Hand-over note, after the visit to the wafer prober builder.

They need a prealigner stage for 200 mm wafers. It takes a wafer from the transfer arm, finds its centre and notch, turns the notch to the called angle and gives the wafer back. Today operators find the notch by eye.

- Volume 300 a year; works cost under 2,500 euros.
- Wafers: 0.725 mm thick, 53 g, notched, arriving up to 12 mm off centre. The arm corrects the centre itself if told the offset.
- Touch only the wafer's back, inside its middle 90 mm.
- Read the whole edge in 2.5 s; place the notch within 0.1°.
- The arm's blade has two tines, 2.5 mm thick and 70 mm apart. It needs 0.5 mm free above and below.
- If the air fails, the wafer must settle on its seat by itself.
- Room: 390 x 255 x 155 mm, everything but the wafer included. Under 5 kg, as one fitter lowers it in.
- It is bolted down from the wafer side with three M8, heads sunk. From the turning axis, seen from below, they lie at (-136.5, -128.3), (158.5, -128.3) and (65.7, 44) mm.
- The prober gives one free stepper output (24 V, 1 A a phase), 5 V, a 20 mA sensor feed, 5 V inputs, air at 0.4 to 0.6 MPa on 1.6 mm bore hose, and vacuum 60 kPa below atmosphere on 3.2 mm bore hose. The edge signal leaves by their cord with a six-way modular plug (6P6C), which also brings 5 V and clock pulses.
- The installer sets the edge reading by hand, without shims: 1 mm each way in three directions, to 0.05 mm.
- Clean room. Dust from moving parts must be kept off the wafer.

We build it in our own precision machine shop, in small batches. There is no money for injection moulds or press dies.

---

**What the wafer and the arm demand**

The edge may not be touched, so centring jaws are out. The stage holds the wafer by its middle, turns it once and reads the edge by light. The arm corrects the offset, so the stage needs one powered rotation and a short lift, with no powered centring.

A wafer 12 mm off centre swings its edge between radius 88 and 112 mm. With 1 mm of setting error each way, the reader must span 26 mm. A line sensor of 2048 elements on 28.7 mm covers that in steps of 0.014 mm.

**One plate, wafer above, drives below**

A single aluminium plate, 343 x 216 x 19 mm, carries everything. In steel it would weigh about 2.9 times as much, some 8 kg, and break the 5 kg limit alone. The belt and motor hang below it under a cover. The chuck, the lamp and the lift's ring, lever and ramp stand above.

A motor in line with the spindle loses twice. The 48 mm housing, a 24 mm coupling and a 40 mm motor reach 112 mm below the plate. With 19 mm of plate and 32 mm above it, that makes 163 mm against 155. A 0.9° motor in quarter steps would also turn the wafer 0.225° at a time. Beside the spindle, through a 15:60 toothed belt, the step is 0.056°, or 0.1 mm at the rim.

**Holding and turning by the middle**

The chuck is 34 mm across, in hard anodised, lapped aluminium. Vacuum inside a 30 mm circle gives 60 kPa x 707 mm² = 42 N on a 53 g wafer.

The spindle is 440C steel. It runs in a 6900 bearing near the chuck and a 608 about 60 mm below, preloaded by a wave washer. Vacuum reaches it through a 4 mm gallery in the plate, then a ring channel between two O-rings. The journal under these is hardened and ground because they rub on it.

**Raising the wafer with the prober's air**

The only motor output is taken, so the lift runs on air. A small cylinder acting straight on the pins would use about 0.25 cm³ for 6 mm, too little for a needle valve to meter smoothly. A lying cylinder with a 32 mm stroke instead draws a ramp of 8.4° over a roller and presses it down. The lever's arms are 36 and 45 mm, so the pins rise 32 x tan 8.4° x 45/36 = 5.9 mm, and 0.1 mm more because the roller swings along the ramp.

Six pins of dissipative PEEK on a 50 mm circle go from 1 mm under the chuck's face to 5 mm over it. They stand 4.5 mm out of their ring, which leaves the blade its height.

Air raises the pins. The cylinder's own spring pushes the ramp back, and two more springs draw the ring down with 4 N or more. Lost air should therefore lower the wafer onto the chuck.

The ring stands on two hardened 5 mm rods in ball bushings. One rod locates it. The other finds its place before its screw is tightened in a wide hole, so the pair doesn't bind.

**A sheet of light across the edge**

A class 1 laser module, a cylinder lens and a prism lie in an arm 6.2 mm thick over the wafer's edge. They send down a sheet of light 31 mm long. The sensor head sits in a window in the plate, with a second prism and a band-pass filter. The arm is 5.1 mm clear of the lifted wafer, and its post begins 115.8 mm from the axis.

**Three knobs for the installer**

Motors for a setting that is made once would eat into the 2,500 euros, so these axes are turned by hand. A slotted bracket shifts as it is tightened and can't be set to 0.05 mm. The head rides on three slides with crossed rollers, each moved by an M4 x 0.5 screw: 0.05 mm is a tenth of a turn. An extension spring holds each slide against its screw, with 0.46 N/mm x 5.35 mm = 2.5 N at the weakest point.

X travels 6 mm, Y and Z 10 mm. The Y screw pushes on a hardened 45° wedge, so that the X and Y knobs face the same way. Screw, bush and knob are the same on all three axes.

**Made in batches of a small shop**

- The plate is milled from 20 mm stock. Its 112 mm gallery is gun-drilled from the port's core hole, so it runs straight from port to spindle.
- Slides, head, lever and brackets are milled from 6061 bar and plate. Pocket corners have radii for the cutter, and way seats are longer than the ways.
- Spindle, rods and fine screws are turned, hardened where they meet seals, balls and anvils, and ground. Relief grooves let the wheel run out.
- The cover is ABS, vacuum-formed over a machined form, with 1° of draft and rounded edges. An injection mould can't be paid back at 300 a year.
- Lids and guards are laser-cut sheet.

Bought are the motor, belt, bearings, rail, roller ways, cylinder, valve, fittings, optics and sensors. A reflective sensor reports the wafer, and three slot sensors report home, pins down and pins up.

**Building it up**

1. Press bushings and dowels into the plate and fit the wafer sensor.
2. Build the spindle in its housing, screw it in and add the chuck.
3. Fit lever, ring, springs and rods, then the lift sensors.
4. Fit the cylinder with its finger, then rail, ramp, stops and guard.
5. Build and preload the slides on the bench and screw the stage to the plate. The head follows through the window onto two pins and one screw, so it can be changed with the stage in place.
6. Fit lamp, fittings and clips. Lead the sensor cable through its sealed hole before the motor covers it.
7. Fit motor, pulleys and belt, and close the cover.

**Against the customer's list**

- Room, 390 x 255 x 155 mm: met. 344 x 228 x 136 mm, and 351 mm long and 140 mm high with the slides at the ends of their travel.
- Mass: met by estimate, 4.3 kg of 5 kg.
- 12 mm off centre: met. The edge stays within 88 to 112 mm; the sensor sees 86.5 to 115.1 mm, and the post is 3.8 mm clear.
- Contact inside 90 mm: met, 78.5 mm. That is 54.5 mm over the pins, plus 12 mm of offset each way.
- Edge read in 2.5 s: met, 2 s at 30 rpm, with 0.5 s left to run up.
- Notch within 0.1°: to be tested. The step is 0.056°, but belt and pulleys add their own error.
- Blade: met. 4.5 mm is free under the raised wafer, and 3.5 mm is needed. The pins, 54.5 mm over all, pass between tines 70 mm apart.
- Air failure: not yet shown. Springs push the ramp back with about 5 N and draw the ring down with 4 N or more; the friction against them has to be worked out, and the time it takes is to be tested.
- Hand setting: met. X has 3 mm each way, Z 5 mm and Y 1.15 mm from the middle of the light, all to 0.05 mm; 1 mm is asked. The sensor is drawn 0.8 mm outside that middle and is first brought in.
- Bolts, hoses, plug and supplies: met. The M8 holes lie where asked, and the bolt heads lie 1 mm under the surface. The barbs fit 1.6 and 3.2 mm hose, the jack is 6P6C, the motor takes 1 A a phase and the wafer sensor 20 mA.
- Dust: to be tested. The belt is below the plate, the cable hole is sealed, and the lever turns in polymer bushes. The ramp and rail are on the wafer's side, with only a flat guard over them, which needs side walls if dust gets past.
- Cost: not costed; parts and shop hours are to be priced before release. The formed cover, the stepper with belt, the hand-set axes and the shared adjusters serve it.

Weak spots that stay open:

- The light is fixed and only 2.3 mm longer than the sensor, so most of Y's 10 mm travel leaves part of the line dark. Its stop slot should be shortened, and a spacer ring put between knob and bush, so that the knob still stops before the stop pin takes the screw's thrust.
- If the pins jam at 0.6 MPa, 25 N on the piston becomes 25 x 32/6 = 133 N at the ring, less the springs. Only the prober's pressure limits it, so a regulator must be added.
- Thread friction alone holds the knobs; each needs a lock.
- The spindle's O-rings wear and need regular changing, at an interval that a life test must give.
- The arm must bring wafers in less than 5 mm above the pins, or they meet the lamp. We have to ask the prober builder if it can; if not, the lamp post must be longer.

design.py (build123d, millimetres) builds the pieces and their assembly, and ends with product, the parts list, where each made piece names the folder of its shop programs. Its other words: bodies: what moves as one, the first standing still; joins: how the copies of a body hold; joints: a tree, each at 0 in the pose drawn; after: joints that move first; stops: copies that meet at the end of a range; couples: gears, screws, belts and cables; followers: pushed along until they touch; springs: their two ends; cables: drawn only; order: each copy with the way it comes from, and how far; show: about six seconds of the product at work; stands: false if it is held, hung or bolted down; mounted: what a wall, door or bench holds; comes_out: pulls right out; part_of: the larger machine; in_place: wound, tied or threaded where it sits; yearly: how many are made in a year; spec: the ratings, loads, sizes and flows of such a product; drives: what moves each axis; tools: tool points with their payload; harnesses: wires and cables with their ends, holds and runs, cut to length. Part 1 of 4:

FILE: design.py
"""200 mm wafer prealigner stage, lying drive side up; in service the chuck points upward."""

import functools
import math

from build123d import *


# Heights are measured from the deck, the plate's drive side. A pair of numbers is a span, from and to.
# Drive frame: on the spindle axis, x toward the motor. Stage frame: on the same axis, -y toward the head.
DECK = 51
AXIS = (150, 157)
DRIVE_ANGLE, STAGE_ANGLE = -45, -24.5

PITCH = {1.6: 0.35, 2: 0.4, 2.5: 0.45, 3: 0.5, 4: 0.7, 5: 0.8}
CLEARANCE = {1.6: 1.8, 2: 2.4, 2.5: 2.9, 3: 3.4, 4: 4.5, 8: 8.4}
COUNTERBORE = {1.6: 3.3, 2: 4.3, 2.5: 5, 3: 6, 4: 8, 8: 14}
CAP_HEAD = {1.6: (3, 1.5), 2: (3.8, 1.5), 2.5: (4.5, 2), 3: (5.5, 2.5), 4: (7, 3)}  # diameter, key
BUTTON_HEAD = {2.5: (4.7, 1.4, 1.5), 3: (5.7, 1.65, 2), 4: (7.6, 2.2, 2.5)}  # diameter, height, key
PAN_HEAD = {1.6: (3.2, 1.3)}  # diameter, height
HEX_HEAD = {3: (5.5, 2)}  # across flats, height
SUNK_KEY = {2: 1.3, 3: 2, 4: 2.5}
SUNK_HEAD = 2.24  # ISO 10642, times the thread
PORT_D, PORT_PITCH, PORT_LENGTH = 4.826, 0.794, 4.5  # 10-32 UNF
GASKET_D, GASKET_FREE, GASKET_T = 7.9, 0.8, 0.65  # as sold, and as squeezed
PRESS, RING_PRESS = 0.02, 0.008  # the bore for a dowel pin, and for a bearing's ring, is so much under size
PILOT_RUN_ON = 0.8  # under the reamer, in a blind seat
DOWEL_D, DOWEL_SEAT, DOWEL_HOLE_D = 2, 4, 2.05  # the small dowel pins

# Base plate
PLATE_L, PLATE_W, PLATE_T = 343, 216, 19
ARM_L, ARM_W, ARM_R, ARM_CORNER_R = 30, 41.3, 9.5, 4
REAR_STEP = (234.5, 209.5)
RELIEF_Y, RELIEF_ANGLE, RELIEF_DEPTH = 127.5, 33, 9.5
NOTCH_X, NOTCH_W, NOTCH_DEPTH, NOTCH_R = (128.8, 245.8), 15.6, 12.5, 6.5
MOUNT_HOLES = [(13.5, 28.7), (308.5, 28.7), (215.7, 201)]
SPARE_M5 = [(181.4, 20.5), (228, 20.5), (204.7, 37)]
SPARE_M3 = (327.5, 98.5)
HOLE_ROWS, SPARE_X = (-127.5, -75), -59  # in the stage frame
WINDOW = ((-17.5, 14.8), (-147, -43))
STAGE_SLOT = ((-37, -27), (-147, -57))
CROSS_GROOVE = ((-33, -13), (-60, -55.5), (-PLATE_T, -13))  # on the wafer side, from the window
SLOT_COVER_SCREWS = [(x, y) for x in (-45.3, -19.7) for y in HOLE_ROWS]
SLOT_COVER_X, SLOT_COVER_LAP, SLOT_COVER_T, SLOT_COVER_THREAD = (-48.5, WINDOW[0][0]), 3, 1, 6.2
FINGER_SLOT, FINGER_SLOT_W = (27, 122.7), 13.4
PORT_Y, PORT_Z, PORT_POCKET_W = 30.2, -5, 16.4
GALLERY_D = 4
CABLE_RELIEF = ((144.5, 162), (-6, 14), (-PLATE_T, -16))
LIFT_POCKET, RAIL_EDGE_H = ((34, 115), (29.5, 73), (-PLATE_T, -12)), 1
WIRE_HOLE, WIRE_HOLE_D = (68, -12), 10
CABLE_SEAL, CABLE_SEAL_SEAT_D, CABLE_SEAL_Z = (3.2, 13.2, 6), 12, -7  # bore, outside and length as sold; its seat

# Wafer sensor
WAFER_SENSOR_AT, WAFER_SENSOR = (196, 184.5), (16.4, 31.8, 13.5)
WAFER_SENSOR_Z, WAFER_SENSOR_EYE, WAFER_SENSOR_LEAD = -14, (0, 4), (-4.5, 12)
WAFER_SENSOR_SCREWS, WAFER_SENSOR_THREAD, EYE_HOLE_D = [(4, 12.5), (4, -10)], 7, 9

# Cover, in the drive frame
COVER_R, COVER_HALF, COVER_END, COVER_H = 38.3, 26.8, 81.3, 83
COVER_WALL, COVER_DRAFT = 2.4, 1
COVER_TOP_R, COVER_CORNER_R, COVER_WAIST_R, COVER_FOOT_R = 7.5, 9.2, 11, 3
FLANGE_R, FLANGE_HALF, FLANGE_END, FLANGE_WAIST_R = 49, 37.8, 91.2, 12
ARCH_W, ARCH_H = 11, 16
COVER_SCREWS = [(x, side * y) for x, y in ((52, 33), (-12, 42.8)) for side in (-1, 1)]

# Spindle, housing and chuck
SPINDLE_D, SPINDLE_BORE, SPINDLE_PORT_D, SPINDLE_TOP = 10, 3.2, 2.5, 72
NOSE_BEARING, TAIL_BEARING, BEARING_EDGE = (10, 13.8, 22, 6), (8, 12.5, 22, 7), 0.3  # 6900 and 608: bore, inner ring, outside, width
HOUSING_D, HOUSING_H, SPIGOT_D, HOUSING_RELIEF_D = 35, 48, 28, 16
HOUSING_FLANGE_D, HOUSING_FLANGE_T, HOUSING_PORT_D = 66, 5, 3
NOSE_TOP, TAIL_TOP = NOSE_BEARING[3] - PLATE_T, HOUSING_H - 0.3
TAIL_Z, SPINDLE_BORE_END = TAIL_TOP - TAIL_BEARING[3], PORT_Z + 2
SEAL_CORD, SEAL_GROOVE_W, SEAL_GROOVE_DEPTH = 1.5, 2, 1.2
ROTARY_SEAL_Z, ROTARY_GROOVE_D, CHANNEL_W = (PORT_Z - 4.5, PORT_Z + 4.5), 12.68, 4  # squeezed 10%; they run in PFPE grease on a hardened journal
SEAL_LAND_D, SEAL_LAND_TOP = 10.2, 3
SPIGOT_SEAL_D, SPIGOT_SEAL_Z, FLANGE_SEAL_D, FLANGE_GROOVE_W = 25.5, -10.5, 32, 2.2
BORE_STEP_D, BORE_STEP_Z, BORE_LEAD_IN = 30, -7.5, 0.7
JOURNALS = [(SPINDLE_D + 0.004, (-PLATE_T, NOSE_TOP)),  # k5, under the nose bearing
            (SPINDLE_D - 0.02, (NOSE_TOP, SEAL_LAND_TOP + 1)),  # f7, under the rotary seals
            (TAIL_BEARING[0], (TAIL_Z, TAIL_TOP - 1))]  # j5, under the tail bearing
WHEEL_RELIEF, THREAD_RELIEF = (0.9, 0.2), (1.6, 0.55)  # width and depth of the grooves in which a grinding wheel and a thread run out
HOUSING_SCREW_R, HOUSING_SCREW_ANGLES = 26, (0, 120, 240)
TOP_SCREW_R, TOP_SCREW_ANGLES = 14.25, (0, 120, 240)
WAVE_WASHER, WAVE_GAP, NUT_PITCH = (15.8, 21.8, 0.25, 1.5), 1, 0.75  # bore, outside, strip, free height
NOSE_SEAT_D, NOSE_FLAT, TAIL_SEAT_D, TAIL_FLAT = 8, 3.5, 6, 2.5
COLLAR_Z, NOSE_Z = -21, -27.5
CHUCK_D, CHUCK_HUB_D, CHUCK_Z, CHUCK_SCREW_Z = 34, 20, -31, -24
CHUCK_FLOOR = NOSE_Z - SEAL_GROOVE_DEPTH - CHUCK_Z
CHUCK_GROOVE_R, CHUCK_GROOVE_W, CHUCK_GROOVE_DEPTH = (5, 9.5, 14), 2.2, 0.4
WAFER_D, WAFER_KG = 200, 0.053

# Motor and belt
BELT_PITCH, BELT_TEETH, BELT_W, BELT_BACK, BELT_CORD = 3, 75, 6, 1.2, 0.38  # HTD 225-3M
WHEEL_TEETH, PINION_TEETH = 60, 15
WHEEL_R, PINION_R = (teeth * BELT_PITCH / math.tau - BELT_CORD for teeth in (WHEEL_TEETH, PINION_TEETH))
WHEEL_GROOVE, PINION_GROOVE, GROOVE_DEPTH, TIP_R = (0.89, 9), (0.99, 15), 1.2, 0.25  # HTD 3M: root radius and flank angle, by the number of teeth
TOOTH_R, TOOTH_SINK, TOOTH_ROOT_R = 0.86, 0.31, 0.25  # the belt's teeth, 1.17 high
MOTOR_X, MOTOR_W, MOTOR_L = 51.7, 42.3, 40
MOTOR_HOLES, MOTOR_PILOT, MOTOR_SHAFT_D, MOTOR_SHAFT_L, MOTOR_FLAT = 31, 22, 5, 24, 2  # NEMA 17
MOTOR_LEAD_Z, BELT_TAKE_UP = -36, 2
MOTOR_PLATE_T, EAR_W, RETAINER_D = 6, 8, 20
PULLEY_Z, HUB_H, RIM_H, WHEEL_HUB_D, PINION_HUB_D = 57, 8.5, 7, 20, 18
PINION_NECK_D, PINION_NECK_L, PINION_FLANGE_T, PINION_COLLAR_D = 8, 6, 1.5, 12
VANE_R, VANE_T, VANE_W, VANE_DROP, VANE_SCREWS = 25, 0.5, 4, 6, [(14, -3), (14, 3)]
SLOT_SENSOR, SLOT_SENSOR_GAP, SLOT_SENSOR_HOLES = (13.4, 16, 6), 6, [(-4, 0), (4, 0)]
SLOT_SENSOR_FOOT, SLOT_SENSOR_BEAM = 3, 11  # from the screw holes
SLOT_SENSOR_SOCKET = (7.2, 3, 4.6)  # JST ZH, three ways
HOME_ANGLE, LIFT_SENSOR_ANGLE, POST_H = -60, 80, 23.5

# Cylinder, in the drive frame
CYLINDER_Y, CYLINDER_Z, STROKE = 82.8, 11, 32
CYLINDER_L, CYLINDER_D, CYLINDER_BORE, CYLINDER_HEAD, CYLINDER_PORT = 95, 9.5, 7.94, 12.7, 6
NOSE_D, NOSE_PITCH, NOSE_L = 9.525, 1.058, 7.9  # 3/8-24 UNF
ROD_D, ROD_PITCH, ROD_THREAD = 3.175, 0.635, 6  # 5-40 UNC
BRACKET_X, BRACKET, BRACKET_HOLES = 80.3, (6.5, 34, 17.5), (-13.9, 13.9)
BRACKET_DOWELS = (-9.2, 9.2)
CYLINDER_X = BRACKET_X + BRACKET[0] / 2
NOSE_LOCK = [(0, 13, 6.8), (2.2, 11, 6), (3.6, 6, 4)]  # height, half length and half width of the bead
FINGER_X, FINGER_W, FINGER_TOP = 35.8, 9.5, 14.8
FINGER_EYE_X, FINGER_EYE_D = 1, 1.5
ROD_FLOAT, ROD_END_PLAY, ROD_NUT_D, ROD_NUT_L = 0.3, 0.05, 4.9, 4  # the rod's end floats in the finger, so much each way
ROD_WAY_D = round(ROD_D + 2 * ROD_FLOAT, 1)
FINGER_PLUG_D, FINGER_PLUG_PITCH, FINGER_PLUG_L, FINGER_PLUG_SLOT = 6, 0.5, 3.4, (1.6, 1)
ROD_OUT = CYLINDER_X - FINGER_X - FINGER_W / 2 + ROD_THREAD
VALVE_AF, VALVE_HEX, VALVE_L, VALVE_D, VALVE_PORT = 11.1, (2.6, 14.2), 21.7, 7.8, 8.3
AIR_ELBOW, AIR_BARB_L = (6.4, 6.4, 4.6), 6.5
BANJO_D, BANJO_NECK, BANJO_L, BANJO_REACH, BANJO_LEAN, BARB_L = 11, 9, 9.5, 9.2, 28, 13
BARB_GASKET_D, BANJO_THREAD = 6, 5.2

# Lift, in the drive frame
LIFT, LIFT_Z, LIFT_R, LIFT_PINS = 6, -22.5, 25, 6
RING_D, RING_BORE, RING_T, RING_STEP_R = 64, 36, 6, 29.2
LIFT_PIN_D, LIFT_PIN_H, LIFT_PIN_THREAD, LIFT_PIN_STEM, LIFT_PIN_NECK = 4.5, 4.5, 2.5, 5.9, (1.9, 0.9)
LIFT_ROD_D, LIFT_ROD_Z, LIFT_ROD_HEAD_Z = 5, LIFT_Z + RING_T / 2, 25
LIFT_ROD_HEAD, LIFT_ROD_FLATS, LIFT_ROD_THREAD, ROD_SCREW_SEAT = (7.8, 2.5), 7, 4.8, (6.5, 2)
LIFT_ROD_JOURNAL = (LIFT_ROD_D - 0.01, (0.6, LIFT_ROD_HEAD_Z - LIFT_ROD_Z))  # g6
FLAG_D, FLAG_STEM_D, FLAG_OFFSET, FLAG_TRIP = 5, 2, 1.75, 0.5  # the beams pass beside the stem; each is free only so near its end of the lift
DOWN_BEAM_Z, UP_BEAM_Z = (HOUSING_FLANGE_T + POST_H + (k + 0.5) * SLOT_SENSOR[2] for k in range(2))
FLAG_Z = (DOWN_BEAM_Z + FLAG_TRIP - LIFT_ROD_Z, UP_BEAM_Z + LIFT - FLAG_TRIP - LIFT_ROD_Z)  # on the rod
LIFT_RODS = [(0, -LIFT_R), (0, LIFT_R)]
BUSHING_D, BUSHING_L, ROD_HOLE_D = 10, 15, 5.5  # LM5UU
LIFT_SPRING = {"wire": 0.5, "outer": 7, "active_coils": 10, "free_length": 30, "fitted_length": LIFT_ROD_HEAD_Z - HOUSING_FLANGE_T}
PIVOT_X, PIVOT_D, FORK_Y, LEVER_T, LEVER_BAR = 45, 3, (31.5, 37.5), 6, (-12, -5)
FORK_MOUTH = RING_D + 1
PIVOT_BLOCK, PIVOT_SCREWS = (-4, 12), [(7, -18), (7, 18)]
PIVOT_SEAT = (12, 1.2)  # depth, and the pilot's run-on; the pins are driven in so far to take the lever off
PIVOT_BUSH, PIVOT_BUSH_Y, PIVOT_BUSH_PROUD = (PIVOT_D + 0.03, 4.5, 6), FORK_Y[0] - 0.1, 0.4  # the bushes' ends guide the lever sideways
FORK_ROLLER = (DOWEL_D + 0.04, 3.5, 3)
ROLLER_D, ROLLER_W, ROLLER_RIM = 6, 4, (4.3, 0.7)
ROLLER_STUD_D, ROLLER_STUD_L, ROLLER_THREAD, ROLLER_SEAT_L = 3, 6, 3, 3.5
ROLLER_AT, ROLLER_Y, FORK_PIN_Y = (36, 1.5), FORK_Y[1], RING_STEP_R + 0.2
RAMP_ANGLE, RAMP_Y = 8.4, (ROLLER_Y + 0.6, 44)
SLIDER_X, SLIDER_Z, SLIDER_SIDE = (40, 84), (-26, -20), 72
SLIDER_NOTCH = (75, 63.5)  # the corner beyond is left off, over the cylinder bracket's inner screw
SLIDER_PAD, SLIDER_TAB = ((28.5, 56), (SLIDER_SIDE, 89)), ((56, 62), (SLIDER_SIDE, 98))
RAIL_X, RAIL_Y, RAIL, RAIL_HOLES = 74.5, 61, (70, 7, 4.8), range(-30, 31, 15)  # MGN7H
RUNNER_X, RUNNER, RUNNER_H, RUNNER_THREAD, SLIDER_SEAT = 56, (30.8, 17, 6.5), 8, 2.5, 2
RUNNER_HOLES = [(x, y) for x in (-6.5, 6.5) for y in (-6, 6)]
STOP_X, STOP_Y, STOP_BLOCK, STOP_HOLES, STOP_SCREW_L = (44, 106), 94, (8, 20, 8), (5.5, 12.2), 20
GUARD_SCREWS, GUARD_T, STANDOFF_D, STANDOFF_L = [(136.3, 49.9), (80.1, 106.1)], 2, 7.1, 10
GUARD = [(25, 40), (46, 40), (59, 27), (125, 27), (143, 45), (143, 85), (115, 113), (42, 113), (25, 96)]

# Slides: x along the travel, the way that the screw pushes; z out of the channel, 0 at its rim
STAGE_Y, STAGE_W = -105, 40
X_AT, Y_AT, Z_AT = (-55.8, STAGE_Y, 9.3), (-61, STAGE_Y, 35), (-21.9, STAGE_Y, 20.5)
X_TRAVEL, Y_TRAVEL, Z_TRAVEL = 3, 5, 5  # each way
OVERRUN = 0.5  # a knob bottoms on its bush so far short of the stop pin, which never takes the screw's thrust
BASE_T, CHANNEL_DEPTH, END_WALL, SLIDE_GAP = 9.3, 6.3, 5, 0.3
TRACK_Y, TRACK_Z, TRACK_GAP, CROSS_ROLLER_D, CROSS_ROLLERS, CROSS_ROLLER_PITCH = 10.5, -3, 1.5, 2.5, 6, 3.2
WAY_L, WAY_SEAT_L, WAY_W, WAY_HOLES, WAY_HOLE_Y = 24, 30, 5, (-7, 7), 3.6
TONGUE_HALF, CHANNEL_HALF = TRACK_Y - TRACK_GAP / 2, TRACK_Y + TRACK_GAP / 2
WAY_Z = (TRACK_Z - WAY_W / 2, TRACK_Z + WAY_W / 2)
INNER_WAY_SCREWS, OUTER_WAY_SCREWS = ([(x, side * (TRACK_Y + off)) for side in (1, -1) for x in WAY_HOLES] for off in (-WAY_HOLE_Y, WAY_HOLE_Y))
PIN_D, PIN_X, STOP_PIN_TOP, HOOK_PIN_Z, SPRING_Z = 2.5, 12, 1, (-5.8, 2.2), -3.6
SPRING_SLOT_TOP, STOP_SLOT_TOP = SPRING_Z + 2.4, STOP_PIN_TOP + 0.3
SPRING_WIRE, SPRING_D = 0.45, 4
SPRING_END = PIN_X + (PIN_D + SPRING_WIRE) / 2
SLIDE_SPRING = {"wire": SPRING_WIRE, "outer": SPRING_D, "active_coils": 20, "free_length": 16.6, "fitted_length": 2 * SPRING_END}
X_BASE, X_CARRIAGE, X_GIB_SCREWS, X_GIB_Z = (-20.2, 20.2), (-22.2, 19.8), (0, 10), -3.7
STAGE_SCREWS = [(x, side * y) for x, y in ((-16.8, 15.6), (14.8, 17)) for side in (-1, 1)]
CHEEK_SCREWS = [(x, y) for x in (-16.8, 16.8) for y in (-16.6, 16.6)]
END_SCREWS = [(x, -CHANNEL_HALF, TRACK_Z) for x in (-18.2, 18.2)]  # their heads close the roller track's open ends
SWIVEL_D, SWIVEL_H, SWIVEL_FLAT, SWIVEL_SCREW_Z = 12, 8, 4.5, -12.7
DIMPLE_D, DIMPLE_DROP, DIMPLE_PILOT, DIMPLE_BITE = 5.8, 0.2, (1.5, 3.5), 1.56  # a cone for the screw's tip, below its axis; how far the tip enters
Y_BASE, Y_CARRIAGE = (-16.8, -8.5), ((-19.2, 19.2), (-17.2, 29.8), (0.6, 11))
Y_TONGUE_Z, Y_HOOK_PIN_Z, Y_SCREW_SEAT, Y_NOTCH_TOP = -7.6, (-8.3, 1.7), -13.8, -15.2
WEDGE_SCREWS, WEDGE_W, WEDGE_L, WEDGE_Z, WEDGE_MOUTH = (-10, 6.8), 4.6, (-12.4, 9.6), (3.2, 8.5), 19
Z_W, Z_BASE, Z_CARRIAGE, Z_CARRIAGE_T = 42, (-25.8, 17.5), (-24, 14.5), 8.1
Z_BASE_SCREWS, Z_GIB_SCREWS, Z_GIB_Z = [(-19.5, -15.5), (-19.5, 15.5)], (-5, 5), -4

# Adjusters: z outward along the screw, 0 at the block's outer face; x away from the block's screws
FINE_D, FINE_PITCH, FINE_L, TIP_D, TIP_L = 4, 0.5, 22, 2.5, 8
FINE_RELIEF = (0.9, 0.35)
BUSH_D, BUSH_L, BUSH_SHANK = 9.5, 10, 7
BUSH_GUIDE_D = FINE_D + 0.03  # the shank guides the screw by its ground crests
OIL_HOLE_D, OIL_HOLE_Z = 2, 2.7
KNOB_D, KNOB_L, SKIRT_D, SKIRT_L, KNOB_SCREW_Z, KNOB_FLAT = 16.5, 20, 13, 7.3, 12.3, 1.6
KNOB_CAP, KNURLS, KNURL_DEPTH = 2.5, 48, 0.12
KNOB_HOLLOW = (BUSH_D + 0.5, BUSH_L - 2)
BLOCK_W, BLOCK_T, BLOCK_FOOT, BLOCK_SCREW_Y, BLOCK_SEAT = 19, 6, 11, 5.6, 3.2
BLOCK_REACH, BLOCK_NOSE, Y_BLOCK_REACH, Y_BLOCK_NOSE = 7.8, 4.8, 9.5, 5.5
X_SCREW_Z, Y_SCREW_Z, Z_SCREW_Z = 5.2, 5.8, 3.1
KNOB_GAPS = [travel + BUSH_L - KNOB_HOLLOW[1] for travel in (X_TRAVEL, Y_TRAVEL, Z_TRAVEL)]
X_TIP, Y_TIP, Z_TIP = (face - gap + FINE_L for face, gap in zip((X_BASE[0] - BLOCK_FOOT, -STAGE_W / 2 - BLOCK_T, Z_BASE[0] - BLOCK_FOOT), KNOB_GAPS))
WEDGE_Y = Y_TIP - TIP_D / 2 + (TIP_D + WEDGE_W) / 2 * math.sqrt(2)
ANVIL_D, ANVIL_L, TIP_HOLE_D = 3, 3, 3.4

# Head: x toward the spindle, y up from the deck, z away from the bracket
HEAD_BRACKET_X, HEAD_BRACKET_W, HEAD_BRACKET_Y, HEAD_BRACKET_T = -2.4, 56, (-16, 53.5), 3.2
BRACKET_NOTCH, BRACKET_SLOTS, BRACKET_SLOT = (21, 9.5, 12.5), (16.6, 43.3), (6.6, 5.2)
BRACKET_SCREW = (HEAD_BRACKET_X, 36.6)
BRACKET_PINS, BRACKET_PIN_D, BRACKET_PIN_OUT, BRACKET_PIN_PLAY = [(-15, 14), (15, 14)], 3, 2, 0.03
HEAD_W, HEAD_Y, HEAD_BEVEL, HEAD_DEPTH, HEAD_WALL, LID_T = 52, (-16, 32.3), 14, 19, 2, 2
HEAD_SCREWS, LID_SCREW, LID_SUNK_SCREWS = [(-10, 5), (10, 5)], (15.2, 22.8), [(-22.5, 11.5), (22.5, 11.5)]
TRIMMER_HOLE, TRIMMER_HOLE_D, PAD_Y, PAD_T = (-0.5, 28), 2.5, (-14, 18.7), 0.5
BOARD_Z, BOARD_T, BOARD_INSET = 14.4, 1.6, HEAD_WALL + 0.3
BOARD_SCREWS, BOARD_SCREW_HOLE_D = [(-20.8, 2.3), (20.8, 2.3), (6.3, 27)], 2.2
BOARD_PINS = [(-19.8, 7), (19.8, 7)]
LID_PILLARS = [(LID_SCREW, (4, 4), 8), (LID_SUNK_SCREWS[0], (-4, 0), 5), (LID_SUNK_SCREWS[1], (4, 0), 5)]  # round end, way to the middle, width
BOARD_BOSSES = [(LID_SCREW, (4, 4), 10.6), (BOARD_SCREWS[2], (4, 1), 6), *[((x, 3.5), (0, 3.2), 9.6) for x, _ in LID_SUNK_SCREWS]]  # likewise
JACK, JACK_X, JACK_Y = (18, 13.2, 13.2), -23.8, 22.2  # 6P6C modular
LEAD_PITCH, LEAD_D, LEAD_L, LEAD_HOLE_D = 2.54, 0.5, 2.8, 0.8
JACK_PEGS, JACK_PEG_HOLE_D = [(JACK_X + 7.9, JACK_Y + k * LEAD_PITCH) for k in (-2, 2)], 3.25
JACK_LEADS = [(JACK_PEGS[0][0] + (3.5 - k % 2) * LEAD_PITCH, JACK_Y + (k - 2.5) * LEAD_PITCH / 2) for k in range(6)]
BEAM_X, BEAM_Z, CHIP_Y, CHIP = 4.2, 6.1, -7, (41.6, 9.1, 4.5)
CHIP_LEADS = [((k + 0.5) * LEAD_PITCH, row * LEAD_PITCH) for k in range(-6, 6) for row in (-2, 2)]  # DIP-24
OPTIC_L, PRISM, SLIT, FILTER = 32, 5, (31, 3), (33, 6, 1)
LEDGE_Y, LEDGE_Z, JACK_FLOOR = CHIP_Y - PRISM / 2, BEAM_Z + PRISM / 2 + 0.5, BOARD_Z - JACK[2] - 0.2
HEAD_AT = (Z_AT[0] + Z_CARRIAGE_T + HEAD_BRACKET_T, STAGE_Y, 0)

# Lamp arm: on the beam's axis at the plate's wafer side, turned like the stage
LAMP_POST, LAMP_POST_W, LAMP_SCREWS = (-75.5, -63.5), 15, [(-70.5, -4.6), (-70.5, 4.6)]
LAMP_TRAY, LAMP_W, LAMP_Z, LAMP_FLOOR, LAMP_LID_T = (-52, 5.5), 35, (-29, -22.8), 1, 0.8
LAMP_NOSE, LAMP_ROOM, LAMP_SLIT_W = (11.5, 11), (-60.2, 4.1), 4
LAMP_LID_SCREWS, LAMP_LID_THREAD = [(-46, -12.5), (-46, 12.5), (7.5, 10)], 3.9  # blind, as they lie over the wafer
LASER_X, LASER_D, LASER_L, LASER_WINDOW = -61, 4, 10, (2, 0.6)  # its emitter lies at the lens's focus
LASER_SEAT_D, LASER_STOP_D, LASER_SCREW_X = LASER_D + 0.05, 3, -65
LENS_X, LENS_R, LENS_EDGE = -19.5, 25.8, 2
LAMP_AXIS_Z = LAMP_Z[1] - LAMP_FLOOR - PRISM / 2

# Cable clips on the wafer side: place and heading
CLIPS = [((175, 68), 55), ((143, 23), 110), ((45, 54), 115)]
CLIP_BORE, SMALL_CLIP_BORE = 3.2, 2.4  # they squeeze the opto cable's trunk, 3.3 across, and its branch to the lamp, 2.5
CLIP_WALL, CLIP_W, CLIP_REACH, CLIP_FOOT, CLIP_THREAD = 1, 7, 7.5, 1.5, 6
HOUSING_CLIP, LAMP_CLIP_Z = (19, -21.5), -13  # two more take the pull off the slot sensors' plugs and the lamp's lead

CABLE_D, COIL_SPREAD = 3.6, 1.15
COIL = [(271, 76, 15), (275, 62, 23), (273.5, 49, 33.5), (265.5, 41, 38.5), (254, 39, 37), (243, 43, 30), (234, 53, 22),
        (229, 67, 14), (235, 80, 9), (249, 86, 8), (262, 84, 10)]
TIES = {"Small": ((252.5, 96, 11), (8, -6, 2), (-3, -4, -5), 8.4),  # place, heading, the head's side, bore
        "White": (COIL[0], (6, -8, 4), (-2, -2, -5), 11.6),
        "Black": (COIL[7], (0, 10, -3), (5, 1, 6), 10.5)}
TIE_STRAP, TIE_HEAD, SMALL_TIE_STRAP, SMALL_TIE_HEAD = (4.8, 1.2), (5, 7.5, 7.5), (2.5, 0.9), (3.6, 4.5, 4.5)
PLUG_PITCH, PLUG_T, PLUG_L = 2.54, 5.4, 14  # housings for 0.64 square posts on 2.54 centres
PLUGS = {"Wafer sensor": (5, (284.5, 41.5, 53), (1, 11, -20), (18, 10, 7)),  # ways, middle of the face, toward the wires, along the row
         "Motor": (6, (291, 51, 30), (-2, 10, -1), (0, 1, 10)),
         "Opto": (5, (284.6, 42.3, 20.5), (-5, 10, 0), (4, 2, 9))}
FROM_ARCH = [(210, 99, 9), (219, 97, 5.5), (231, 98, 4), (243, 100, 6)]
FROM_POCKET = [(215, 155, 13), (225, 138, 14), (236, 117, 13), (244.5, 104.5, 13)]
ROUND_EDGE = [(147, 12, -21.5), (151, 3, -19.5), (157, -3.5, -16), (172, -10, -7), (181, -10.5, -1.5), (192, -5.5, 5),
              (202, 4, 11), (210, 18, 13.5), (216, 32, 15), (221, 47, 14.5)]
OUTER_TURN = [(228, 81, 8), (235, 92, 9), (244, 96, 10)]
SLACK_TURN = [(273, 63, 19), (269, 51, 22.5), (259, 44, 21.5), (246, 45.5, 17), (235, 55, 13)]
JACKET_END = ((284, 60, 30), (2, -6, 9))  # place and heading
ROUND_WINDOW = [(130, 42, -22), (119, 33, -22), (105, 18, -22), (80, 18, -22), (58, 33, -22), (49, 45, -22)]
LAMP_PLUG = ((38, 69, -22), (-5, 10, 0), (10, 5, 0))  # where the lamp's lead is plugged in: place, toward the lamp, along the row
TO_LAMP = [(-79.5, -8, -23), (-85, -10, -27), (-91, -9, -27), (-93.5, -4.5, -26.5), (-89, 0, -26.3)]  # about the lamp arm
TO_WIRE_HOLE = [(139, 45, -22), (150, 52, -22), (163, 56, -22), (170, 61, -22)]
TO_CABLE_SEAL = [(78, -35, -22.5), (73, -22, -24), (69.2, -14.4, -20.5)]  # in the drive frame
UNDER_MOTOR = [(66.5, -12.3, -0.5), (61, -13.3, 3.8), (50, -16, 4), (38, -20, 3.5), (29, -21.5, 6)]  # in the drive frame
SENSOR_FORK = ((10.5, -21.5, 17), (1, 1, 10))  # place and heading in the drive frame
ROUND_HOUSING, LIFT_FORK = [(14, -19, 26), (21, -12, 32.5), (25.5, -3, 34.5)], ((27, 7, 34.5), (1, 10, 0))  # in the drive frame

X, Y, Z = Vector(1, 0, 0), Vector(0, 1, 0), Vector(0, 0, 1)
UPRIGHT = (Align.CENTER, Align.CENTER, Align.MIN)


def aim(at, way, across=None):
    """A place at a point, with its z along way and its x along across."""
    return Plane(origin=at, x_dir=across, z_dir=way).location


def polar(radius, angle):
    return radius * math.cos(math.radians(angle)), radius * math.sin(math.radians(angle))


def both(width, middle=0):
    return middle - width / 2, middle + width / 2


def core_drill(d, pitch):
    return round((d - pitch) * 20) / 20


def pilot_drill(d):
    return round(d - 0.2, 1)


# Places of the modules on the plate
ON_DRIVE, ON_STAGE = (Location((*AXIS, 0), angle) for angle in (DRIVE_ANGLE, STAGE_ANGLE))
ON_X = ON_STAGE * Location(X_AT)
ON_LAMP = ON_STAGE * Location((HEAD_AT[0] + BEAM_Z, -WAFER_D / 2, -PLATE_T))
ON_CLIPS = [aim((*at, -PLATE_T), -Z, (*polar(1, heading + 90), 0)) for at, heading in CLIPS]
ON_HOUSING_CLIP = aim((*HOUSING_CLIP, HOUSING_FLANGE_T), Z, Y)  # in the drive frame
ON_LAMP_CLIP = aim((LAMP_POST[0], -CLIP_REACH, LAMP_CLIP_Z), -X, Y)  # on the lamp post
ON_WEDGE = Location((0, WEDGE_Y, WEDGE_Z[1]), 135)  # in the Y slide
ON_POST = Location((*LIFT_RODS[1], HOUSING_FLANGE_T), LIFT_SENSOR_ANGLE) * Location((0, -SLOT_SENSOR_BEAM - FLAG_OFFSET, 0))  # in the drive frame
ON_EAR = Location((0, 0, 0), HOME_ANGLE) * Location((0, SLOT_SENSOR[2] / 2, 0))  # on the motor plate
ON_HOME = ON_EAR * aim((VANE_R, 0, MOTOR_PLATE_T / 2), -Y, X)
LIFT_PIN_AT = [polar(LIFT_R, 360 * k / LIFT_PINS) for k in range(LIFT_PINS)]  # in the drive frame
TO_GALLERY = (*polar(1, -90 - DRIVE_ANGLE), 0)  # in the drive frame


# Features, used inside a BuildPart


def block(x, y, z, mode=Mode.ADD):
    with Locations((x[0], y[0], z[0])):
        Box(x[1] - x[0], y[1] - y[0], z[1] - z[0], align=Align.MIN, mode=mode)


def pocket(x, y, z, radius, mode=Mode.SUBTRACT):
    with BuildPart(mode=Mode.PRIVATE) as cutter:
        with BuildSketch(Plane.XY.offset(z[0])), Locations((sum(x) / 2, sum(y) / 2)):
            RectangleRounded(x[1] - x[0], y[1] - y[0], radius)
        extrude(amount=z[1] - z[0])
    add(cutter.part, mode=mode)


def turned(profile, mode=Mode.ADD):
    """A profile of (radius, z) points, revolved about z."""
    with BuildPart(mode=Mode.PRIVATE) as body:
        with BuildSketch(Plane.XZ):
            Polygon(*profile, align=None)
        revolve(axis=Axis.Z)
    add(body.part, mode=mode)


def groove(inside, outside, z):
    """A ring groove about z, between two diameters."""
    turned([(inside / 2, z[0]), (outside / 2, z[0]), (outside / 2, z[1]), (inside / 2, z[1])], Mode.SUBTRACT)


def hexagon(across, z, mode=Mode.ADD):
    """A hexagon with its corners on x; one that is added has its corners turned off."""
    with BuildPart(mode=Mode.PRIVATE) as body:
        with BuildSketch(Plane.XY.offset(z[0])):
            RegularPolygon(across / 2, 6, major_radius=False)
        extrude(amount=z[1] - z[0])
        if mode == Mode.ADD:
            r, edge = 0.49 * across, 0.07 * across
            turned([(0, z[0]), (r, z[0]), (1.25 * r, z[0] + edge), (1.25 * r, z[1] - edge), (r, z[1]), (0, z[1])], Mode.INTERSECT)
    add(body.part, mode=mode)


def boss(at, way, d, length, mode=Mode.ADD):
    with Locations(aim(at, way)):
        Cylinder(d / 2, length, align=UPRIGHT, mode=mode)


def drill(at, way, d, depth):
    boss(at, way, d, depth, Mode.SUBTRACT)


def tap(at, way, d, depth, pitch=None):
    """A blind thread; its core hole runs on for the tap's lead."""
    pitch = pitch or PITCH[d]
    drill(at, way, core_drill(d, pitch), depth + 2 * pitch)
    drill(at, way, d, depth)


def ream(at, way, d, depth, run_on=PILOT_RUN_ON):
    """A blind seat; its pilot hole runs on under the reamer."""
    drill(at, way, pilot_drill(d), depth + run_on)
    drill(at, way, d, depth)


def counterbore(at, way, d, depth, seat):
    drill(at, way, CLEARANCE[d], depth)
    drill(at, way, COUNTERBORE[d], seat)


def sink(at, way, d):
    with Locations(aim(at, way)):
        Cone(d / 2, 0, d / 2, align=UPRIGHT, mode=Mode.SUBTRACT)


def countersink(at, way, d, depth):
    drill(at, way, CLEARANCE[d], depth)
    sink(at, way, SUNK_HEAD * d)


# Plate and cover


def make_base_plate():
    under, through = -PLATE_T, (-PLATE_T, 0)
    with BuildPart() as plate:
        with BuildSketch() as outline:
            Polygon((0, 0), (PLATE_L, 0), (PLATE_L, REAR_STEP[1]), REAR_STEP, (REAR_STEP[0], PLATE_W), (ARM_L, PLATE_W), (ARM_L, ARM_W), (0, ARM_W), align=None)
            fillet(outline.vertices().sort_by_distance((ARM_L, ARM_W, 0))[0], ARM_R)
            fillet(outline.vertices().sort_by_distance((0, 0, 0))[0], ARM_CORNER_R)
            with Locations([(x, 0) for x in NOTCH_X]):
                RectangleRounded(NOTCH_W, 2 * NOTCH_DEPTH, NOTCH_R, mode=Mode.SUBTRACT)
        extrude(amount=under)
        with Locations(Location((ARM_L, RELIEF_Y, 0), RELIEF_ANGLE)):
            block((-ARM_L, PLATE_W), (0, PLATE_W), (-RELIEF_DEPTH, 0), Mode.SUBTRACT)
        for at in MOUNT_HOLES:
            counterbore((*at, under), Z, 8, PLATE_T, 9)  # the bolt heads lie under the wafer
            sink((*at, 0), -Z, 9.6)
        for at in SPARE_M5:
            tap((*at, 0), -Z, 5, 14)
        tap((*SPARE_M3, 0), -Z, 3, 8)

        # Vacuum port, 10-32 UNF, and its gallery to the spindle
        with BuildSketch(Plane.XZ), Locations((AXIS[0], 0)):
            SlotCenterToCenter(-2 * PORT_Z, PORT_POCKET_W, rotation=90)
        extrude(amount=-PORT_Y, mode=Mode.SUBTRACT)
        tap((AXIS[0], PORT_Y, PORT_Z), Y, PORT_D, 7, PORT_PITCH)
        drill((AXIS[0], PORT_Y, PORT_Z), Y, GALLERY_D, AXIS[1] - PORT_Y)

        pocket(*CABLE_RELIEF, 5)
        with Locations(ON_CLIPS):
            tap((CLIP_REACH, 0, 0), -Z, 3, CLIP_THREAD)
        with Locations(WAFER_SENSOR_AT):
            pocket(both(WAFER_SENSOR[0] + 0.6), both(WAFER_SENSOR[1] + 0.6), (WAFER_SENSOR_Z, 0), 2.7)
            drill((*WAFER_SENSOR_EYE, under), Z, EYE_HOLE_D, PLATE_T)
            for at in WAFER_SENSOR_SCREWS:
                counterbore((*at, under), Z, 2.5, PLATE_T, 3)

        with Locations(ON_STAGE):
            pocket(*WINDOW, through, 3.2)
            pocket(*STAGE_SLOT, through, 2.7)
            pocket(*CROSS_GROOVE, 2.1)
            for y in HOLE_ROWS:
                drill((SPARE_X, y, 0), -Z, CLEARANCE[4], PLATE_T)
            for at in SLOT_COVER_SCREWS:
                tap((*at, under), Z, 2, SLOT_COVER_THREAD)
                drill((*at, 0), -Z, CLEARANCE[2], PLATE_T - SLOT_COVER_THREAD - 2 * PITCH[2])
        with Locations(ON_X), Locations(STAGE_SCREWS):
            counterbore((0, 0, under - BASE_T), Z, 3, PLATE_T, 4.5)
        with Locations(ON_LAMP), Locations(LAMP_SCREWS):
            tap((0, 0, 0), Z, 3, 8)

        with Locations(ON_DRIVE):
            drill((0, 0, 0), -Z, SPIGOT_D, PLATE_T)
            drill((0, 0, 0), -Z, BORE_STEP_D, -BORE_STEP_Z)  # the spigot's seal passes clear of the gallery's mouth
            sink((0, 0, BORE_STEP_Z), -Z, SPIGOT_D + 2 * BORE_LEAD_IN)
            groove(FLANGE_SEAL_D, FLANGE_SEAL_D + 2 * FLANGE_GROOVE_W, (-SEAL_GROOVE_DEPTH, 0))
            for at in LIFT_RODS:
                drill((*at, 0), -Z, BUSHING_D - RING_PRESS, BUSHING_L)
                drill((*at, 0), -Z, ROD_HOLE_D, PLATE_T)
                sink((*at, 0), -Z, BUSHING_D + 1)
            for angle in HOUSING_SCREW_ANGLES:
                tap((*polar(HOUSING_SCREW_R, angle), 0), -Z, 4, 8.5)
            for at in COVER_SCREWS:
                tap((*at, 0), -Z, 3, 7.5)
            drill((*WIRE_HOLE, 0), -Z, WIRE_HOLE_D, PLATE_T)
            sink((*WIRE_HOLE, 0), -Z, WIRE_HOLE_D + 2)
            drill((*WIRE_HOLE, CABLE_SEAL_Z), -Z, CABLE_SEAL_SEAT_D, PLATE_T)
            sink((*WIRE_HOLE, under), Z, CABLE_SEAL_SEAT_D + 2)
            length, (near, far), (_, floor) = LIFT_POCKET
            pocket(length, (near, far), (under, floor - RAIL_EDGE_H), 5.5)
            pocket(length, (near, RAIL_Y + RAIL[1] / 2), (under, floor), 5.5)  # the rail is laid against this edge
            for y in BRACKET_DOWELS:
                ream((BRACKET_X, CYLINDER_Y + y, 0), -Z, DOWEL_D - PRESS, DOWEL_SEAT)
            for x in RAIL_HOLES:
                tap((RAIL_X + x, RAIL_Y, LIFT_POCKET[2][1]), Z, 2, 4.5)
            for y in BRACKET_HOLES:
                counterbore((BRACKET_X, CYLINDER_Y + y, under), Z, 4, PLATE_T, 12)
            for x, y in PIVOT_SCREWS:
                tap((PIVOT_X + x, y, under), Z, 3, 7.5)
            for x in STOP_X:
                for y in STOP_HOLES:
                    tap((x, STOP_Y + y, under), Z, 3, 6.5)
            for at in GUARD_SCREWS:
                drill((*at, 0), -Z, CLEARANCE[4], PLATE_T)
        with BuildSketch(Plane(ON_DRIVE)), Locations((sum(FINGER_SLOT) / 2, CYLINDER_Y)):
            SlotOverall(FINGER_SLOT[1] - FINGER_SLOT[0], FINGER_SLOT_W)
        extrude(amount=under, mode=Mode.SUBTRACT)
    return plate.part


def make_slot_cover():
    """Shuts the slot under the stage from the wafer side, so that no chips fall into the slides."""
    ((left, right), (front, back)), lap = STAGE_SLOT, SLOT_COVER_LAP
    sides = [[(narrow, front - lap), (wide, HOLE_ROWS[0] - lap), (wide, HOLE_ROWS[1] + lap), (narrow, back + lap)]
             for narrow, wide in zip((left - lap, right + lap), SLOT_COVER_X)]
    with BuildPart() as cover:
        with BuildSketch() as plan:
            Polygon(*sides[1], *reversed(sides[0]), align=None)
            fillet(plan.vertices(), lap)
            with Locations(SLOT_COVER_SCREWS):
                Circle(CLEARANCE[2] / 2, mode=Mode.SUBTRACT)
        extrude(amount=SLOT_COVER_T)
    return cover.part


def keyhole(radius, half, end, waist, corner=0):
    """The cover's plan: round over the spindle, square over the motor."""
    with BuildSketch(mode=Mode.PRIVATE) as plan:
        Circle(radius)
        Rectangle(end, 2 * half, align=(Align.MIN, Align.CENTER))
        fillet(plan.vertices().filter_by_position(Axis.X, 1, radius), waist)
        if corner:
            fillet(plan.vertices().group_by(Axis.X)[-1], corner)
    return plan.sketch


def cover_form(inset):
    """The cover's drafted body, so far inside its outer skin."""
    with BuildPart(mode=Mode.PRIVATE) as form:
        plan = keyhole(COVER_R - inset, COVER_HALF - inset, COVER_END - inset, COVER_WAIST_R + inset, COVER_CORNER_R - inset)
        extrude(plan, COVER_H - inset)
        draft(form.faces().filter_by(Plane.XY, reverse=True), Plane.XY, COVER_DRAFT)
        fillet(form.edges().group_by(Axis.Z)[-1], COVER_TOP_R - inset)
    return form.part


def make_cover():
    with BuildPart() as cover:
        add(cover_form(0))
        extrude(keyhole(FLANGE_R, FLANGE_HALF, FLANGE_END, FLANGE_WAIST_R), COVER_WALL)
        fillet(cover.faces().filter_by(Plane.XY).sort_by(Axis.Z)[1].inner_wires()[0].edges(), COVER_FOOT_R)
        add(cover_form(COVER_WALL), mode=Mode.SUBTRACT)
        fillet(cover.faces().sort_by(Axis.Z)[0].inner_wires()[0].edges(), COVER_FOOT_R + COVER_WALL)
        with BuildSketch(Plane.YZ.offset(FLANGE_END)):
            SlotOverall(2 * ARCH_H, ARCH_W, rotation=90)
        extrude(amount=-ARCH_H, mode=Mode.SUBTRACT)
        for at in COVER_SCREWS:
            drill((*at, 0), Z, CLEARANCE[3], COVER_WALL)
    return cover.part


# Spindle and its drive


def make_spindle_housing():
    spigot, relief, land = SPIGOT_D / 2 - 0.02, HOUSING_RELIEF_D / 2, SEAL_LAND_D / 2
    nose, tail = (NOSE_BEARING[2] - RING_PRESS) / 2, TAIL_BEARING[2] / 2 + 0.01  # the tail bearing slides under its wave washer
    flange, body, floor = HOUSING_FLANGE_D / 2, HOUSING_D / 2, TAIL_Z - WAVE_GAP
    with BuildPart() as housing:
        turned([(spigot - 0.5, -PLATE_T), (spigot, 1 - PLATE_T), (spigot, 0), (flange, 0), (flange, HOUSING_FLANGE_T - 0.5), (flange - 0.5, HOUSING_FLANGE_T),
                (body + 0.3, HOUSING_FLANGE_T), (body, HOUSING_FLANGE_T + 0.3), (body, HOUSING_H - 0.5), (body - 0.5, HOUSING_H),
                (tail + 0.3, HOUSING_H), (tail, HOUSING_H - 0.6), (tail, floor), (relief, floor), (relief, SEAL_LAND_TOP),
                (land, SEAL_LAND_TOP), (land, NOSE_TOP + 1.5), (land + 0.3, NOSE_TOP + 1), (nose - 1.5, NOSE_TOP + 1), (nose - 1.5, NOSE_TOP),
                (nose, NOSE_TOP), (nose, 0.6 - PLATE_T), (nose + 0.3, -PLATE_T)])
        for z in ROTARY_SEAL_Z:
            groove(SPINDLE_D, ROTARY_GROOVE_D, both(SEAL_GROOVE_W, z))
        groove(SPINDLE_D, ROTARY_GROOVE_D, both(CHANNEL_W, PORT_Z))  # ring channel
        groove(SPIGOT_D - 2 * SEAL_GROOVE_DEPTH, SPIGOT_D, both(SEAL_GROOVE_W, SPIGOT_SEAL_Z))
        drill((0, 0, PORT_Z), TO_GALLERY, HOUSING_PORT_D, SPIGOT_D)
        for angle in HOUSING_SCREW_ANGLES:
            drill((*polar(HOUSING_SCREW_R, angle), 0), Z, CLEARANCE[4], HOUSING_FLANGE_T)
        for at in LIFT_RODS:
            drill((*at, 0), Z, ROD_HOLE_D, HOUSING_FLANGE_T)
        for angle in TOP_SCREW_ANGLES:
            tap((*polar(TOP_SCREW_R, angle), HOUSING_H), -Z, 3, 7)
        with Locations(ON_POST), Locations(SLOT_SENSOR_HOLES):
            drill((0, 0, 0), -Z, 3, HOUSING_FLANGE_T)
        with Locations(ON_HOUSING_CLIP):
            drill((CLIP_REACH, 0, 0), -Z, 3, HOUSING_FLANGE_T)
    return housing.part


def make_spindle():
    (shaft, _), (seal, (_, seal_end)), (tail, (_, tail_end)) = ((d / 2, span) for d, span in JOURNALS)
    nose, collar, waist, seat = NOSE_SEAT_D / 2 - 0.01, NOSE_BEARING[1] / 2 - 0.4, SPINDLE_D / 2 - 0.1, TAIL_SEAT_D / 2 - 0.01
    with BuildPart() as spindle:
        turned([(0, NOSE_Z), (nose - 0.3, NOSE_Z), (nose, NOSE_Z + 0.3), (nose, COLLAR_Z), (collar, COLLAR_Z), (collar, -PLATE_T), (shaft, -PLATE_T),
                (shaft, NOSE_TOP), (seal, NOSE_TOP), (seal, seal_end), (waist, seal_end + 1), (waist, TAIL_Z - 0.8), (waist - 0.2, TAIL_Z),
                (tail, TAIL_Z), (tail, PULLEY_Z - 0.5), (tail - 0.5, PULLEY_Z), (seat, PULLEY_Z), (seat, SPINDLE_TOP - 0.5), (seat - 0.5, SPINDLE_TOP), (0, SPINDLE_TOP)])
        for r, z, (width, depth) in ((SPINDLE_D / 2, -PLATE_T, WHEEL_RELIEF), (tail, TAIL_Z, WHEEL_RELIEF), (tail, tail_end, THREAD_RELIEF)):
            groove(2 * (r - depth), 2 * collar, (z, z + width))
        drill((0, 0, NOSE_Z), Z, SPINDLE_BORE, SPINDLE_BORE_END - NOSE_Z)
        drill((0, 0, PORT_Z), -X, SPINDLE_PORT_D, collar)
        sink((-shaft, 0, PORT_Z), X, SPINDLE_PORT_D + 0.9)  # so that its edge spares the seal that it passes on the way in
        for flat, z in ((NOSE_FLAT, CHUCK_SCREW_Z), (TAIL_FLAT, PULLEY_Z + HUB_H / 2)):  # for the set screws
            block((-shaft, -flat), both(SPINDLE_D), (z - 2.2, z + 2.2), Mode.SUBTRACT)
    return spindle.part

def make_chuck():
    """Centre chuck for a 200 mm wafer; its face lies at z = 0."""
    r, hub, seat, height = CHUCK_D / 2, CHUCK_HUB_D / 2, NOSE_SEAT_D / 2, COLLAR_Z - CHUCK_Z
    with BuildPart() as chuck:
        turned([(SPINDLE_BORE / 2, 0), (r - 0.3, 0), (r, 0.3), (r, 3), (hub, 4), (hub, height), (seat + 0.3, height), (seat, height - 0.3),
                (seat, CHUCK_FLOOR), (SPINDLE_BORE / 2, CHUCK_FLOOR)])
        with BuildSketch():
            for radius in reversed(CHUCK_GROOVE_R):
                Circle(radius + CHUCK_GROOVE_W / 2)
                Circle(radius - CHUCK_GROOVE_W / 2, mode=Mode.SUBTRACT)
            for angle in (0, 90):
                Rectangle(2 * CHUCK_GROOVE_R[-1], CHUCK_GROOVE_W, rotation=angle)
        extrude(amount=CHUCK_GROOVE_DEPTH, mode=Mode.SUBTRACT)
        drill((0, 0, CHUCK_SCREW_Z - CHUCK_Z), -X, 3, r)
    return chuck.part


def make_motor_plate():
    with BuildPart() as plate:
        with BuildSketch() as plan:
            Circle(HOUSING_D / 2)
            Rectangle(MOTOR_X, HOUSING_D, align=(Align.MIN, Align.CENTER))
            with Locations((MOTOR_X, 0)):
                RectangleRounded(MOTOR_W, MOTOR_W, 3)
            with Locations(ON_EAR):
                Rectangle(VANE_R + SLOT_SENSOR[0] / 2 + 0.3, EAR_W, align=Align.MIN)
            offset(amount=3.2)
            offset(amount=-3.2)
            with Locations(ON_EAR), Locations((VANE_R, 0)):  # the home sensor's seat
                RectangleRounded(SLOT_SENSOR[0] + 4.6, 2 * EAR_W, 2.1, align=(Align.CENTER, Align.MAX), mode=Mode.SUBTRACT)
            Circle(RETAINER_D / 2, mode=Mode.SUBTRACT)
            with Locations([polar(TOP_SCREW_R, angle) for angle in TOP_SCREW_ANGLES]):
                Circle(CLEARANCE[3] / 2, mode=Mode.SUBTRACT)
            with Locations((MOTOR_X, 0)):
                SlotCenterToCenter(BELT_TAKE_UP, MOTOR_PILOT + 0.2, mode=Mode.SUBTRACT)
                with GridLocations(MOTOR_HOLES, MOTOR_HOLES, 2, 2):
                    SlotCenterToCenter(BELT_TAKE_UP, CLEARANCE[3], mode=Mode.SUBTRACT)
        extrude(amount=MOTOR_PLATE_T)
        with Locations(ON_HOME), Locations(SLOT_SENSOR_HOLES):
            tap((0, 0, 0), -Z, 3, 5)
    return plate.part


def cut_belt_grooves(radius, teeth, root, flank):
    """HTD grooves: a round root, flanks that open outward, and rounded tips."""
    foot = Vector(root - GROOVE_DEPTH, 0) + Vector(polar(root, 90 + flank))
    mouth = foot + Vector(polar(root, flank))
    with BuildSketch(mode=Mode.PRIVATE) as gap:
        with BuildLine():
            ThreePointArc(foot, (-GROOVE_DEPTH, 0), (foot.X, -foot.Y))
            Polyline((foot.X, -foot.Y), (mouth.X, -mouth.Y), mouth, foot)
        make_face()
    with BuildSketch(mode=Mode.PRIVATE) as rim:
        with Locations(Location((0, 0, 0), 180)):
            Circle(radius)
            with PolarLocations(radius, teeth):
                add(gap.sketch, mode=Mode.SUBTRACT)
        fillet([corner for corner in rim.vertices() if Vector(corner).length > radius - 0.01], TIP_R)
    with BuildSketch(Plane.XY.offset(HUB_H), mode=Mode.PRIVATE) as grooves:
        Circle(radius + 1)
        add(rim.sketch, mode=Mode.SUBTRACT)
    extrude(grooves.sketch, RIM_H, mode=Mode.SUBTRACT)


def make_spindle_pulley():
    bore, hub, top = TAIL_SEAT_D / 2, WHEEL_HUB_D / 2, HUB_H + RIM_H
    with BuildPart() as pulley:
        turned([(bore, 0.2), (bore + 0.2, 0), (hub, 0), (hub, HUB_H), (WHEEL_R, HUB_H), (WHEEL_R, top), (bore, top)])
        cut_belt_grooves(WHEEL_R, WHEEL_TEETH, *WHEEL_GROOVE)
        drill((0, 0, HUB_H / 2), -X, 4, hub)
        with Locations(Location((0, 0, HUB_H), HOME_ANGLE)), Locations(VANE_SCREWS):
            drill((0, 0, 0), Z, 2, RIM_H)
    return pulley.part


def make_motor_pulley():
    bore, hub, neck, top = MOTOR_SHAFT_D / 2, PINION_HUB_D / 2, PINION_NECK_D / 2 + 0.02, HUB_H + RIM_H
    with BuildPart() as pulley:
        turned([(bore, 0.3), (bore + 0.3, 0), (hub, 0), (hub, HUB_H), (PINION_R, HUB_H), (PINION_R, top), (neck, top),
                (neck, top + PINION_NECK_L - 0.6), (neck - 0.2, top + PINION_NECK_L), (bore, top + PINION_NECK_L)])
        cut_belt_grooves(PINION_R, PINION_TEETH, *PINION_GROOVE)
        drill((0, 0, HUB_H / 2), X, 3, hub)
    return pulley.part


def make_pulley_flange():
    """Flared on the belt's side, so that it guides the belt's edge without cutting it."""
    bore, collar, rim = PINION_NECK_D / 2, PINION_COLLAR_D / 2, PINION_HUB_D / 2
    with BuildPart() as flange:
        turned([(bore, 0.2), (bore + 0.2, 0), (rim - 2, 0), (rim, 0.4), (rim, PINION_FLANGE_T), (collar, PINION_FLANGE_T),
                (collar, PINION_NECK_L), (bore, PINION_NECK_L)])
    return flange.part


def make_home_vane():
    root, out = WHEEL_HUB_D / 2 + 1, VANE_R + VANE_T / 2
    with BuildPart() as vane:
        with BuildSketch(Plane.XZ) as side:
            Polygon((root, 0), (root, -VANE_T), (out - VANE_T, -VANE_T), (out - VANE_T, -VANE_DROP), (out, -VANE_DROP), (out, 0), align=None)
            fillet(side.vertices().sort_by_distance((out, 0, 0))[0], 2 * VANE_T)
            fillet(side.vertices().sort_by_distance((out - VANE_T, -VANE_T, 0))[0], VANE_T)
        extrude(amount=VANE_W / 2, both=True)
        pocket((root, root + 6), both(11), (-VANE_T, 0), 1, Mode.ADD)
        for at in VANE_SCREWS:
            drill((*at, 0), -Z, CLEARANCE[2], VANE_T)
    return vane.part


def make_sensor_post():
    with BuildPart() as post:
        pocket(both(SLOT_SENSOR[0]), both(2 * SLOT_SENSOR_FOOT), (0, POST_H), 1, Mode.ADD)
        for at in SLOT_SENSOR_HOLES:
            drill((*at, 0), Z, CLEARANCE[3], POST_H)
    return post.part


# Cylinder mount


def make_cylinder_bracket():
    with BuildPart() as bracket:
        Box(*BRACKET, align=UPRIGHT)
        drill((-BRACKET[0] / 2, 0, CYLINDER_Z), X, NOSE_D, BRACKET[0])  # 3/8-24 UNF
        for y in BRACKET_HOLES:
            drill((0, y, 0), Z, 4, BRACKET[2])
            sink((0, y, BRACKET[2]), -Z, 4.6)
        for y in BRACKET_DOWELS:
            drill((0, y, 0), Z, DOWEL_HOLE_D, DOWEL_SEAT + 0.5)
    return bracket.part


def make_nose_lock():
    """The bead of epoxy that locks the cylinder's nose in its bracket."""
    with BuildPart() as bead:
        for z, half_length, half_width in NOSE_LOCK:
            with BuildSketch(Plane.XY.offset(z)):
                Ellipse(half_length, half_width)
        loft()
        drill((0, 0, 0), Z, NOSE_D + 0.1, NOSE_L - BRACKET[0])
        drill((0, 0, 0), Z, 4.5, NOSE_L)
    return bead.part
